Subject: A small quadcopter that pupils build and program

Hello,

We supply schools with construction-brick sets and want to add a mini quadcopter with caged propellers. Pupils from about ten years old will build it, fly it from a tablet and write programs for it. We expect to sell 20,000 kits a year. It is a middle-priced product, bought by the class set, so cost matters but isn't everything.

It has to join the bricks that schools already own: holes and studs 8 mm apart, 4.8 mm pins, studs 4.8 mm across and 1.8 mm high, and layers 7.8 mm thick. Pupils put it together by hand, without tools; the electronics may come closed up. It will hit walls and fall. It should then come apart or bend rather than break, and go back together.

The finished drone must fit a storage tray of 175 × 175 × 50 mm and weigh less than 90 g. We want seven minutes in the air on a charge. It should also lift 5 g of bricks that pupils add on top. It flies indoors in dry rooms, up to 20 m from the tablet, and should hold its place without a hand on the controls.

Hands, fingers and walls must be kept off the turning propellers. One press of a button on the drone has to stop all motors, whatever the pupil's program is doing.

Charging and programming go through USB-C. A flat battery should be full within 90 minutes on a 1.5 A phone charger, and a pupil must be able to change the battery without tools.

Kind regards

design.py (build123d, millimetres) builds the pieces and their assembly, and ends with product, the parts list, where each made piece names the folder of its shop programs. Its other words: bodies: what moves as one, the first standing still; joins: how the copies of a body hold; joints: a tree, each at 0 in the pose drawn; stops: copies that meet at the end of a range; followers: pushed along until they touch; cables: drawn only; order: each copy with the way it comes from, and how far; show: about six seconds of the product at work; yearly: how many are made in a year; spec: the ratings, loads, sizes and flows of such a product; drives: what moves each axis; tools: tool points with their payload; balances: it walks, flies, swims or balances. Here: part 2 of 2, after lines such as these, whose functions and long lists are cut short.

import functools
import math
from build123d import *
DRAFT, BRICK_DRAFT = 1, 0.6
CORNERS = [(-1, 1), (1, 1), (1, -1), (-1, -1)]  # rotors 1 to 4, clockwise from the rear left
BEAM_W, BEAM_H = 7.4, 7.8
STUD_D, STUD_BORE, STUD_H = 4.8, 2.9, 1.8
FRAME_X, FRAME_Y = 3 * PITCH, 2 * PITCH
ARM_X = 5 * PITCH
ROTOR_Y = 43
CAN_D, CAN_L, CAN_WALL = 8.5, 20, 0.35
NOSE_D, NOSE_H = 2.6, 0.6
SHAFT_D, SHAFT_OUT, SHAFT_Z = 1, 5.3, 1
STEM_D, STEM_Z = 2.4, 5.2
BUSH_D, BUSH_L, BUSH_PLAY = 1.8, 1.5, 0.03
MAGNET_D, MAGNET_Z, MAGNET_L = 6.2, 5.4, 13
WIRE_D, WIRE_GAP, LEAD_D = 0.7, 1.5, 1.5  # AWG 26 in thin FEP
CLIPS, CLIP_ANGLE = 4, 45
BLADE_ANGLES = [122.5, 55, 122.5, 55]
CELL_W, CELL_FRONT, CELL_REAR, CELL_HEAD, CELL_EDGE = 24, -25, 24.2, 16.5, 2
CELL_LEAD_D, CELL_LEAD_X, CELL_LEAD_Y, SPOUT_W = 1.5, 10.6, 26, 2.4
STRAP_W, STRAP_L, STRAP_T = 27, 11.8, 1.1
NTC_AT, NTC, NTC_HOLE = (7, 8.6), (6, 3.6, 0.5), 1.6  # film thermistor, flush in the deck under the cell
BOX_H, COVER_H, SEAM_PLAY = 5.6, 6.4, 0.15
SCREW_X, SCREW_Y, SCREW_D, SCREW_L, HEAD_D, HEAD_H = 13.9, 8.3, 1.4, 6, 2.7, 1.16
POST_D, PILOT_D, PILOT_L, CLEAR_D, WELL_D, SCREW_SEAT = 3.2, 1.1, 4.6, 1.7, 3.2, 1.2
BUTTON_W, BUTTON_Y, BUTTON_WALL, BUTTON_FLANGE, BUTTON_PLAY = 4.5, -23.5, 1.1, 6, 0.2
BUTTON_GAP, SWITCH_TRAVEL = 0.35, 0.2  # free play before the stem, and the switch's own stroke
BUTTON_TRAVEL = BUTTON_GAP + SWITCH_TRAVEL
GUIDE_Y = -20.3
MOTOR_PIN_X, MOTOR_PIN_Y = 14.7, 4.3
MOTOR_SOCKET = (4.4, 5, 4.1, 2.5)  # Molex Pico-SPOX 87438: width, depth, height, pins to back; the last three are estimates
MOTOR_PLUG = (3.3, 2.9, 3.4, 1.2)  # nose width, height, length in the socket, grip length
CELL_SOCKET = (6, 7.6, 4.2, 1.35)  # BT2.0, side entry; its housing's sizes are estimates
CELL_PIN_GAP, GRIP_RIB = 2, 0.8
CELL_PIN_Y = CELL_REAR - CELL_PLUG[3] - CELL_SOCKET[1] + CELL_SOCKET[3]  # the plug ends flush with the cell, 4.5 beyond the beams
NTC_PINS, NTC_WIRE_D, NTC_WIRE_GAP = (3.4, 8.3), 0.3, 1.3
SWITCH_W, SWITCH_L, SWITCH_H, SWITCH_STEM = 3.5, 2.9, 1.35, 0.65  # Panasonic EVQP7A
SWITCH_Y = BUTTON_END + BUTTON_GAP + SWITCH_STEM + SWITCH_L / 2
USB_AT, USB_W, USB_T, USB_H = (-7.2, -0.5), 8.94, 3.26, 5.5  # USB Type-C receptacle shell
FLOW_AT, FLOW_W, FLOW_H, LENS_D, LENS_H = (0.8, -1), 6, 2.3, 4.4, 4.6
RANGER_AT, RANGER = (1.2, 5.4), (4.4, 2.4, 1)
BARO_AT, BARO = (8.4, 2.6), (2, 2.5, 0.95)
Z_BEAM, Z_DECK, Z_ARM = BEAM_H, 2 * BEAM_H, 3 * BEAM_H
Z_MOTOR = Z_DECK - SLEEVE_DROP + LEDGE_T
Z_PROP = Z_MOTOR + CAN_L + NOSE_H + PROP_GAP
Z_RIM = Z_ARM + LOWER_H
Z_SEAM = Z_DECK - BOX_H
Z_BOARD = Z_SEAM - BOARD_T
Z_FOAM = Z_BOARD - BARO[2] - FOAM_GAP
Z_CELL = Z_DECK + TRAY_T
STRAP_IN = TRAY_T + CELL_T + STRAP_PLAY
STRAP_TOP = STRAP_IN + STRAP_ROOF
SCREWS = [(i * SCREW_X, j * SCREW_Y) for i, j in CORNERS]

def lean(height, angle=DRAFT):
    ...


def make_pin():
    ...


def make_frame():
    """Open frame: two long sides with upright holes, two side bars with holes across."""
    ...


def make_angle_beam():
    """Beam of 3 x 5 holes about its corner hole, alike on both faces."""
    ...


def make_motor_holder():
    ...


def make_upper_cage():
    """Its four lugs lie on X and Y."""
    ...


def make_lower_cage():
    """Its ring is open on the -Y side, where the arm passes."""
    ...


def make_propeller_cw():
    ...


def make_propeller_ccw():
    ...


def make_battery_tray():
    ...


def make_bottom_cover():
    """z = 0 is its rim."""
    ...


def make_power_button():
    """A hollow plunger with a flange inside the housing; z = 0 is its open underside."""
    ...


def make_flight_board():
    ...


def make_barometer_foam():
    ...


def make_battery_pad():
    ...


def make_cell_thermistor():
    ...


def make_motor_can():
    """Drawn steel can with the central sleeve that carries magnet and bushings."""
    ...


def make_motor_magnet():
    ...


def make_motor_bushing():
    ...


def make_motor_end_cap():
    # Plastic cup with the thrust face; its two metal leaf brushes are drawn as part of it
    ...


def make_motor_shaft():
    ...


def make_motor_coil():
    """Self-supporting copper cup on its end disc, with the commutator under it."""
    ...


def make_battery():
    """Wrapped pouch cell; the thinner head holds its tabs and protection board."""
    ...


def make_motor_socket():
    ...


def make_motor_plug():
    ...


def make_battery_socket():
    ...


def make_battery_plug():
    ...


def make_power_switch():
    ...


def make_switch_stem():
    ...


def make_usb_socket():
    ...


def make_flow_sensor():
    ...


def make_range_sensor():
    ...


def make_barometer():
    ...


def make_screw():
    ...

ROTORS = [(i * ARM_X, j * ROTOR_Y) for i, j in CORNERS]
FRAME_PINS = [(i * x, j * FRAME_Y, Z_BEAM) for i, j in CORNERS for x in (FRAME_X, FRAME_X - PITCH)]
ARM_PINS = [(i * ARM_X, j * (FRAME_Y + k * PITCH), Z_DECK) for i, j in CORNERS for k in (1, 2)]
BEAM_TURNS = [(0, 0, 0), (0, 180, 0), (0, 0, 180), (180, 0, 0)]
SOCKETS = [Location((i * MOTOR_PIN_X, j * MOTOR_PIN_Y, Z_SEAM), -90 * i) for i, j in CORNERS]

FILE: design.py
def pods(z):
    """A place on each rotor axis, with -Y toward the pod's beam."""
    return [Location((x, y, z), 0 if y > 0 else 180) for x, y in ROTORS]


def hubs(*numbers):
    return [Location((*ROTORS[n - 1], Z_PROP), BLADE_ANGLES[n - 1]) for n in numbers]


if __name__ == "__main__":
    beam, pin, holder, lower, upper = make_angle_beam(), make_pin(), make_motor_holder(), make_lower_cage(), make_upper_cage()
    can, magnet, bushing, cap, shaft, coil = make_motor_can(), make_motor_magnet(), make_motor_bushing(), make_motor_end_cap(), make_motor_shaft(), make_motor_coil()
    cw, ccw, header, lead_plug, screw = make_propeller_cw(), make_propeller_ccw(), make_motor_socket(), make_motor_plug(), make_screw()
    assembly = Compound(children=[
        Location((0, 0, BEAM_H / 2)) * make_frame(),  # Frame-1
        *[Location((i * ARM_X, j * FRAME_Y, Z_BEAM + BEAM_H / 2), turn) * beam for (i, j), turn in zip(CORNERS, BEAM_TURNS)],  # Angle beam
        *[Location(at) * pin for at in FRAME_PINS + ARM_PINS],  # Friction pin
        *[place * holder for place in pods(Z_DECK)],  # Motor holder
        *[place * can for place in pods(Z_MOTOR)],  # Motor can
        *[place * magnet for place in pods(Z_MOTOR + MAGNET_Z)],  # Motor magnet
        *[place * bushing for place in pods(Z_MOTOR + STEM_Z) + pods(Z_MOTOR + CAN_L + NOSE_H - BUSH_L)],  # Motor bushing
        *[place * cap for place in pods(Z_MOTOR)],  # Motor end cap
        *[place * shaft for place in pods(Z_MOTOR + SHAFT_Z)],  # Motor shaft
        *[place * coil for place in pods(Z_MOTOR)],  # Motor coil
        *[place * cw for place in hubs(1, 3)],  # Propeller CW
        *[place * ccw for place in hubs(2, 4)],  # Propeller CCW
        *[place * lower for place in pods(Z_RIM)],  # Lower cage
        *[place * Rot(0, 0, CLIP_ANGLE) * upper for place in pods(Z_RIM)],  # Upper cage
        Location((0, 0, Z_DECK)) * make_battery_tray(),  # Battery tray-1
        Location((0, 0, Z_SEAM)) * make_bottom_cover(),  # Bottom cover-1
        Location((0, 0, Z_SEAM + BUTTON_PLAY)) * make_power_button(),  # Power button-1
        *[Location((x, y, Z_BOARD - SCREW_SEAT), (180, 0, 0)) * screw for x, y in SCREWS],  # Cover screw
        Location((0, 0, Z_BOARD)) * make_flight_board(),  # Flight board-1
        *[place * header for place in SOCKETS],  # Motor socket
        *[place * lead_plug for place in SOCKETS],  # Motor plug
        Location((0, CELL_PIN_Y, Z_SEAM)) * make_battery_socket(),  # Battery socket-1
        Location((0, CELL_PIN_Y, Z_SEAM)) * make_battery_plug(),  # Battery plug-1
        Location((0, SWITCH_Y, Z_SEAM)) * make_power_switch(),  # Power switch-1
        Location((0, SWITCH_Y, Z_SEAM)) * make_switch_stem(),  # Switch stem-1
        Location((*USB_AT, Z_BOARD)) * make_usb_socket(),  # USB socket-1
        Location((*FLOW_AT, Z_BOARD)) * make_flow_sensor(),  # Flow sensor-1
        Location((*RANGER_AT, Z_BOARD)) * make_range_sensor(),  # Range sensor-1
        Location((*BARO_AT, Z_BOARD)) * make_barometer(),  # Barometer-1
        Location((*BARO_AT, Z_FOAM)) * make_barometer_foam(),  # Barometer foam-1
        Location((*NTC_AT, Z_CELL - NTC[2])) * make_cell_thermistor(),  # Cell thermistor-1
        Location((0, 0, Z_DECK + STRAP_IN + lean(STRAP_L / 2, BRICK_DRAFT)), (-BRICK_DRAFT, 0, 0)) * make_battery_pad(),  # Battery pad-1
        Location((0, 0, Z_CELL)) * make_battery(),  # Battery-1
    ])


def run(points, start=None, end=None):
    """A cable's way on the airframe, with the direction at each point."""
    points = [Vector(p) for p in points]
    ways = [(b - a).normalized() for a, b in zip([points[0], *points], [*points[1:], points[-1]])]
    ways = [Vector(start) if start else ways[0], *ways[1:-1], Vector(end) if end else ways[-1]]
    return [["airframe", list(p), list(w)] for p, w in zip(points, ways)]


# The loop of a motor lead, from under its holder to the end of its sleeve, for a pod at +X, +Y
LOOPS = {"cw": [(42.6, 42, 4.6), (46.6, 39.6, 4.2), (50, 35.3, 5), (52.2, 28, 6.5), (51.1, 18.4, 8), (47.6, 12.6, 9), (41.6, 7.6, 10), (34, 4.6, 11), (25.3, 2.9, 11.6)],
         "ccw": [(42.6, 41.6, 4.6), (45.5, 38.5, 4.2), (48, 33.5, 5), (50.2, 27, 6.5), (51.5, 18.2, 8), (49.8, 10.4, 9), (45.3, 5, 10), (36.5, 1.9, 11), (24, 2.4, 11.6)]}
WIRE_COLOURS = {"cw": ("red", "blue"), "ccw": ("black", "white")}  # inner and outer wire; red and white are plus, on pin 2 of every plug


def motor_lead(i, j):
    """Two wires from the end cap to the plug, and the sleeve round them."""
    hand = "cw" if i * j < 0 else "ccw"
    way = [Vector(i * x, j * y, z) for x, y, z in [(ARM_X, ROTOR_Y, Z_MOTOR - 1.5), *LOOPS[hand]]]
    plug_x = MOTOR_PIN_X + MOTOR_SOCKET[1] - MOTOR_SOCKET[3] + MOTOR_PLUG[3]
    across = [Vector(w[2][1], -w[2][0], 0).normalized() * -i * j for w in run(way)]
    cables = [{"d": LEAD_D, "finish": "black rubber", "through": run(way, (0, 0, -1))}]
    for side, colour in zip((1, -1), WIRE_COLOURS[hand]):
        tag = Vector(i * ARM_X, j * ROTOR_Y, Z_MOTOR) + across[0] * side * WIRE_GAP / 2
        contact = (i * plug_x, j * (MOTOR_PIN_Y - side * WIRE_GAP / 2), Z_SEAM + MOTOR_SOCKET[2] / 2)
        inside = [p + a * side * (WIRE_D / 2 + 0.02) for p, a in zip(way, across)]
        cables.append({"d": WIRE_D, "finish": f"{colour} plastic", "through": run([tag, *inside, contact], (0, 0, -1), (-i, 0, 0))})
    return cables


def cell_lead(colour, pole, loop):
    points = [(CELL_LEAD_X, CELL_LEAD_Y, loop[0][2]), *loop, (pole * CELL_PIN_GAP / 2, CELL_REAR, Z_SEAM + CELL_SOCKET[2] / 2)]
    return {"d": CELL_LEAD_D, "finish": f"{colour} plastic", "through": run(points, (0, 1, 0), (0, -1, 0))}


def thermistor_lead(side):
    """From the film, down through the deck to its hole in the board."""
    (x, y), level = NTC_PINS, Z_CELL - NTC[2] / 2
    points = [(NTC_AT[0] - NTC[0] / 2, NTC_AT[1] + side * NTC_WIRE_D, level), (x - 0.3, NTC_AT[1] + side * NTC_WIRE_D, level - 1), (x - 0.3, y + side * NTC_WIRE_D, Z_DECK - 2), (x, y + side * NTC_WIRE_GAP / 2, Z_SEAM)]
    return {"d": NTC_WIRE_D, "finish": "black plastic", "through": run(points, (-1, 0, 0), (0, 0, -1))}


def copies(name, numbers=range(1, 5)):
    return [f"{name}-{n}" for n in numbers]


def motor(n):
    return [f"Motor {part}-{n}" for part in ("can", "magnet", "end cap", "shaft", "coil")] + copies("Motor bushing", (n, n + 4))


def moulded(folder, material, colour):
    return {"folder": folder, "material": material, "finish": f"{colour} plastic"}


def bought(name, material, finish, grams):
    return {"bought": name, "material": material, "finish": finish, "grams": grams}


def down(*names, travel=30):
    return {"put": list(names), "from": [0, 0, 1], "travel": travel}


def up(*names, travel=30):
    return {"put": list(names), "from": [0, 0, -1], "travel": travel}


GREY, ORANGE, BLACK = "#8d8a93", "#ff8410", "#2e2a2a"
MOTOR_RPM = 50000
MOTOR = f"coreless brushed DC motor 8520, 3.7 V 2.3 A, {MOTOR_RPM} rpm unloaded, with leads"
SWITCH = "side-push tact switch 3.5 x 2.9, 12 V 50 mA"
PROPELLERS = ["Propeller CW-1", "Propeller CCW-1", "Propeller CW-2", "Propeller CCW-2"]
ON_BOARD = [*copies("Motor socket"), "Battery socket-1", "Power switch-1"]
UNDER_BOARD = ["USB socket-1", "Flow sensor-1", "Range sensor-1", "Barometer-1"]
SPIN = [-1, 1, -1, 1]


def rotors(turns):
    return {f"rotor {n}": way * 360 * t for n, (way, t) in enumerate(zip(SPIN, turns), 1)}


product = {
    "name": "Brick-built programmable mini quadcopter",
    "yearly": 20000,
    "pieces": {
        "Frame": moulded("frame", "ABS", GREY),
        "Angle beam": moulded("angle_beam", "ABS", GREY),
        "Friction pin": moulded("pin", "acetal (POM)", "black"),
        "Motor holder": moulded("motor_holder", "ABS", "#f8660e"),
        "Lower cage": moulded("lower_cage", "PP", ORANGE),
        "Upper cage": moulded("upper_cage", "PP", ORANGE),
        "Propeller CW": moulded("propeller_cw", "PA6", BLACK),
        "Propeller CCW": moulded("propeller_ccw", "PA6", BLACK),
        "Battery tray": moulded("battery_tray", "ABS", GREY),
        "Bottom cover": moulded("bottom_cover", "ABS", GREY),
        "Power button": moulded("power_button", "ABS", GREY),
        "Flight board": {"folder": "flight_board", "material": "FR4", "finish": "green plastic"},
        "Barometer foam": {"folder": "barometer_foam", "material": "foam", "finish": "black foam"},
        "Battery pad": {"folder": "battery_pad", "material": "foam", "finish": "black foam"},
        "Motor can": bought(MOTOR, "steel", "nickel", 1.5),
        "Motor magnet": bought(MOTOR, "steel", "dark grey paint", 2.45),
        "Motor bushing": bought(MOTOR, "sintered bronze", "bronze", 0.02),
        "Motor end cap": bought(MOTOR, "PA6", "black plastic", 0.12),
        "Motor shaft": bought(MOTOR, "stainless steel 420", "steel", 0.15),
        "Motor coil": bought(MOTOR, "copper", "copper", 0.65),
        "Battery": bought("lithium polymer pouch cell 3.7 V 850 mAh 20C with protection board and leads", "plastic", "black plastic", 18),
        "Cell thermistor": bought("film thermistor NTC 10 k, B 3435, with leads", "plastic", "yellow plastic", 0.02),
        "Cover screw": {"bought": f"TAPPING {SCREW_D}x{SCREW_L}"},
        "Motor socket": bought("socket Molex Pico-SPOX 87438-0243, 2 poles, 1.5 mm, 3.5 A", "PA6", "white plastic", 0.1),
        "Motor plug": bought("keyed plug Molex Pico-SPOX 87439-0200, 2 poles, 1.5 mm, 3.5 A", "PA6", "white plastic", 0.06),
        "Battery socket": bought("battery socket BT2.0, side entry, 2 poles, 9 A, 15 A in bursts", "PA6", "white plastic", 0.2),
        "Battery plug": bought("keyed battery plug BT2.0 with grip rib, 2 poles, 9 A, 15 A in bursts", "PA6", "white plastic", 0.25),
        "Power switch": bought(SWITCH, "PA6", "steel", 0.03),
        "Switch stem": bought(SWITCH, "PA6", "black plastic", 0.01),
        "USB socket": bought("USB-C socket, vertical, 16 poles, 5 V 3 A", "stainless steel 304", "steel", 0.45),
        "Flow sensor": bought("optical flow sensor PMW3901 with lens", "plastic", "black plastic", 0.15),
        "Range sensor": bought("time-of-flight range sensor VL53L0X", "plastic", "black plastic", 0.02),
        "Barometer": bought("pressure sensor BMP280", "steel", "steel", 0.01),
    },
    "bodies": {
        "airframe": ["Frame-1"],
        **{f"rotor {n}": [f"Motor shaft-{n}", f"Motor coil-{n}", prop] for n, prop in enumerate(PROPELLERS, 1)},
        "button": ["Power button-1"],
        "stem": ["Switch stem-1"],
    },
    "joins": [
        *[[f"Friction pin-{k + 1}", other, "snap"] for k in range(8) for other in ("Frame-1", f"Angle beam-{k // 2 + 1}")],
        *[[f"Friction pin-{k + 9}", f"{other}-{k // 2 + 1}", "snap"] for k in range(8) for other in ("Angle beam", "Motor holder")],
        *[["Battery tray-1", beam, "snap"] for beam in copies("Angle beam")],
        *[[f"Motor can-{n}", f"Motor holder-{n}", "press"] for n in range(1, 5)],
        *[[f"Motor shaft-{n}", prop, "press"] for n, prop in enumerate(PROPELLERS, 1)],
        *[[f"Lower cage-{n}", f"{other}-{n}", "snap"] for n in range(1, 5) for other in ("Motor holder", "Upper cage")],
        *[[part, "Flight board-1", "solder"] for part in ON_BOARD + UNDER_BOARD],  # their pins and pads are not drawn
        # The plugs are pushed in by hand and pull out again; their contacts and friction locks hold them
        *[[f"Motor plug-{n}", f"Motor socket-{n}", "press"] for n in range(1, 5)],
        ["Battery plug-1", "Battery socket-1", "press"],
        ["Barometer foam-1", "Bottom cover-1", "glue"],
        ["Battery pad-1", "Battery tray-1", "glue"],
        ["Cell thermistor-1", "Battery tray-1", "glue"],
        ["Battery-1", "Battery tray-1", "rests"],
    ],
    "joints": [
        *[{"name": f"rotor {n}", "type": "hinge", "on": "airframe", "moves": f"rotor {n}", "at": [x, y, Z_MOTOR + CAN_L], "axis": [0, 0, 1]} for n, (x, y) in enumerate(ROTORS, 1)],
        {"name": "button", "type": "slide", "on": "airframe", "moves": "button", "at": [0, GUIDE_Y, Z_SEAM + BOX_H / 2], "axis": [0, 1, 0], "range": [0, BUTTON_TRAVEL]},
        {"name": "switch", "type": "slide", "on": "airframe", "moves": "stem", "at": [0, SWITCH_Y, Z_SEAM + SWITCH_H / 2], "axis": [0, 1, 0], "range": [0, SWITCH_TRAVEL]},
    ],
    "followers": [{"joint": "switch", "between": ["Switch stem-1", "Power button-1"], "toward": -1}],
    "stops": [
        {"joint": "button", "at": 0, "between": ["Power button-1", "Battery tray-1"]},
        {"joint": "button", "at": BUTTON_TRAVEL, "between": ["Power button-1", "Switch stem-1"]},
        {"joint": "switch", "at": SWITCH_TRAVEL, "between": ["Switch stem-1", "Power switch-1"]},
    ],
    # Direct drives of 0.44 ohm; the speed is the unloaded one. They hover at 22,300 rpm and 2.65 V. Full throttle gives 27,600 rpm and 1.5 times the weight
    # on a full cell, after its sag, and 1.3 times at 3.7 V. The peak takes 5.7 A for under 0.1 s; the controller ramps the throttle, so that all four stay under 15 A.
    "drives": [{"joint": f"rotor {n}", "by": [f"Motor can-{n}", f"Motor shaft-{n}"], "rated": 0.0014, "peak": 0.004, "speed": MOTOR_RPM * 6} for n in range(1, 5)],
    "tools": [{"on": "Battery tray-1", "at": [0, 0, Z_DECK + STRAP_TOP + STUD_H], "payload_kg": 0.005}],
    "balances": True,
    # VBAT: the cell, 3.0 to 4.2 V, 6.5 A in a hover and 12.6 A in a burst of full thrust, by its red and black leads and the battery plug to J1.
    # Its protection board stands in for a fuse: it opens on a short circuit, on overcharge and on deep discharge; the charger wakes it again.
    # Rotors 1 to 4: 2 A each in a hover and 3.1 A at full thrust, from VBAT by their sleeved pair and 3.5 A plug to J2 to J5; MOSFETs Q1 to Q4 switch the low side.
    # All four sockets have the low side on pin 1 and VBAT on pin 2, so a lead in the wrong socket keeps its polarity.
    # Each has a shunt: more than 4.8 A for 0.3 s, as with a blocked propeller, switches the drone off through comparators U10 and U11.
    # These compare the shunts straight with 48 mV; with their offset and the ground's drop they trip between 3.6 and 5.9 A.
    # VBUS: USB-C socket J6, 5 V, with the data pair for programming, which TVS array U14 guards; under 0.5 A from a computer, 1.2 A from a source that offers 1.5 A.
    # VSYS: 1.2 A from VBUS through diode D7, or from VBAT through MOSFET Q5, for step-up converter U13, latch U9 and charger U7.
    # U7 puts 0.36 or 0.86 A into the cell, while the film thermistor under it, by its two leads to TH1, reads 3 to 44 C.
    # VLOGIC: U13 from VSYS, 3.9 V or more over the cell's whole range, 350 mA, for regulator U2.
    # +3V3: U2, 350 mA at most, for controller and radio U1, inertial sensor U3, barometer U4, range sensor U5 and the comparators.
    # +1V8: regulator U8 from +3V3, 10 mA, for flow sensor U6. These four sensors stand on the board.
    # Stop: SW1 carries under 1 mA and turns latch U9 over, whatever the program does. Off, +3V3 falls, and with it the only drive of the four gates,
    # whose pull-downs cut the motors. U1 can switch off, but not on. There are no brakes or encoders.
    "cables": [
        *[cable for i, j in CORNERS for cable in motor_lead(i, j)],
        cell_lead("black", 1, [(10.8, 28.4, 21.3), (9.3, 32.6, 20.6), (6.4, 35.7, 19.3), (2.8, 36.5, 17.4), (-0.1, 34.5, 15.2), (-0.8, 30.8, 13.6), (0.3, 27.2, 12.6)]),
        cell_lead("red", -1, [(10.5, 28.4, 19.6), (9.1, 32.8, 18.9), (6.1, 36.2, 17.6), (2.2, 37.2, 15.7), (-1.4, 35.2, 13.8), (-2.6, 31, 12.6), (-1.8, 27.2, 12.2)]),
        *[thermistor_lead(side) for side in (1, -1)],
    ],
    "order": [
        {"put": ["Frame-1"]},
        down(*copies("Friction pin", range(1, 9))),
        down(*copies("Angle beam")),
        down(*copies("Friction pin", range(9, 17))),
        {"group": "board", "steps": [{"put": ["Flight board-1"]}, down(*ON_BOARD, "Switch stem-1"), up(*UNDER_BOARD)]},
        {"group": "cover", "steps": [{"put": ["Bottom cover-1"]}, down("Barometer foam-1")]},
        *[{"group": f"pod {n}", "steps": [{"put": [f"Motor holder-{n}"]}, down(*motor(n))]} for n in range(1, 5)],
        *[down(f"@pod {n}") for n in range(1, 5)],  # a thumb on the bare arm presses it on its pins
        {"group": "controller", "steps": [
            {"put": ["Battery tray-1"]}, down("Cell thermistor-1"), {"put": ["Battery pad-1"], "path": [[0, 0, -2], [0, -20, 0]]},
            up("Power button-1"), up("@board"), up("@cover"), up(*copies("Cover screw")),
            *[{"put": [f"Motor plug-{n}"], "from": [i, 0, 0], "travel": 15} for n, (i, j) in enumerate(CORNERS, 1)]]},  # plugged in while its sides are free
        down("@controller"),
        down(*copies("Lower cage")),
        down(*PROPELLERS),
        down(*copies("Upper cage")),
        {"put": ["Battery-1"], "from": [0, 1, 0], "travel": 110},
        {"put": ["Battery plug-1"], "from": [0, 1, 0], "travel": 20},
    ],
    "show": [
        {"move": {"button": BUTTON_TRAVEL}, "seconds": 0.3},
        {"move": {"button": 0}, "light": True, "seconds": 0.3},
        {"move": rotors((4, 4, 4, 4)), "seconds": 1.6, "steady": True},
        {"move": rotors((9, 7, 7, 9)), "seconds": 1.2, "steady": True},
        {"move": rotors((12, 12, 10, 14)), "seconds": 1.2, "steady": True},
        {"move": rotors((15, 15, 13, 17)), "seconds": 1.4},
    ],
    "spec": {"size": [150, 156, None], "grams": 71, "volts": 3.7, "watts": 24, "run_hours": 0.117},
}
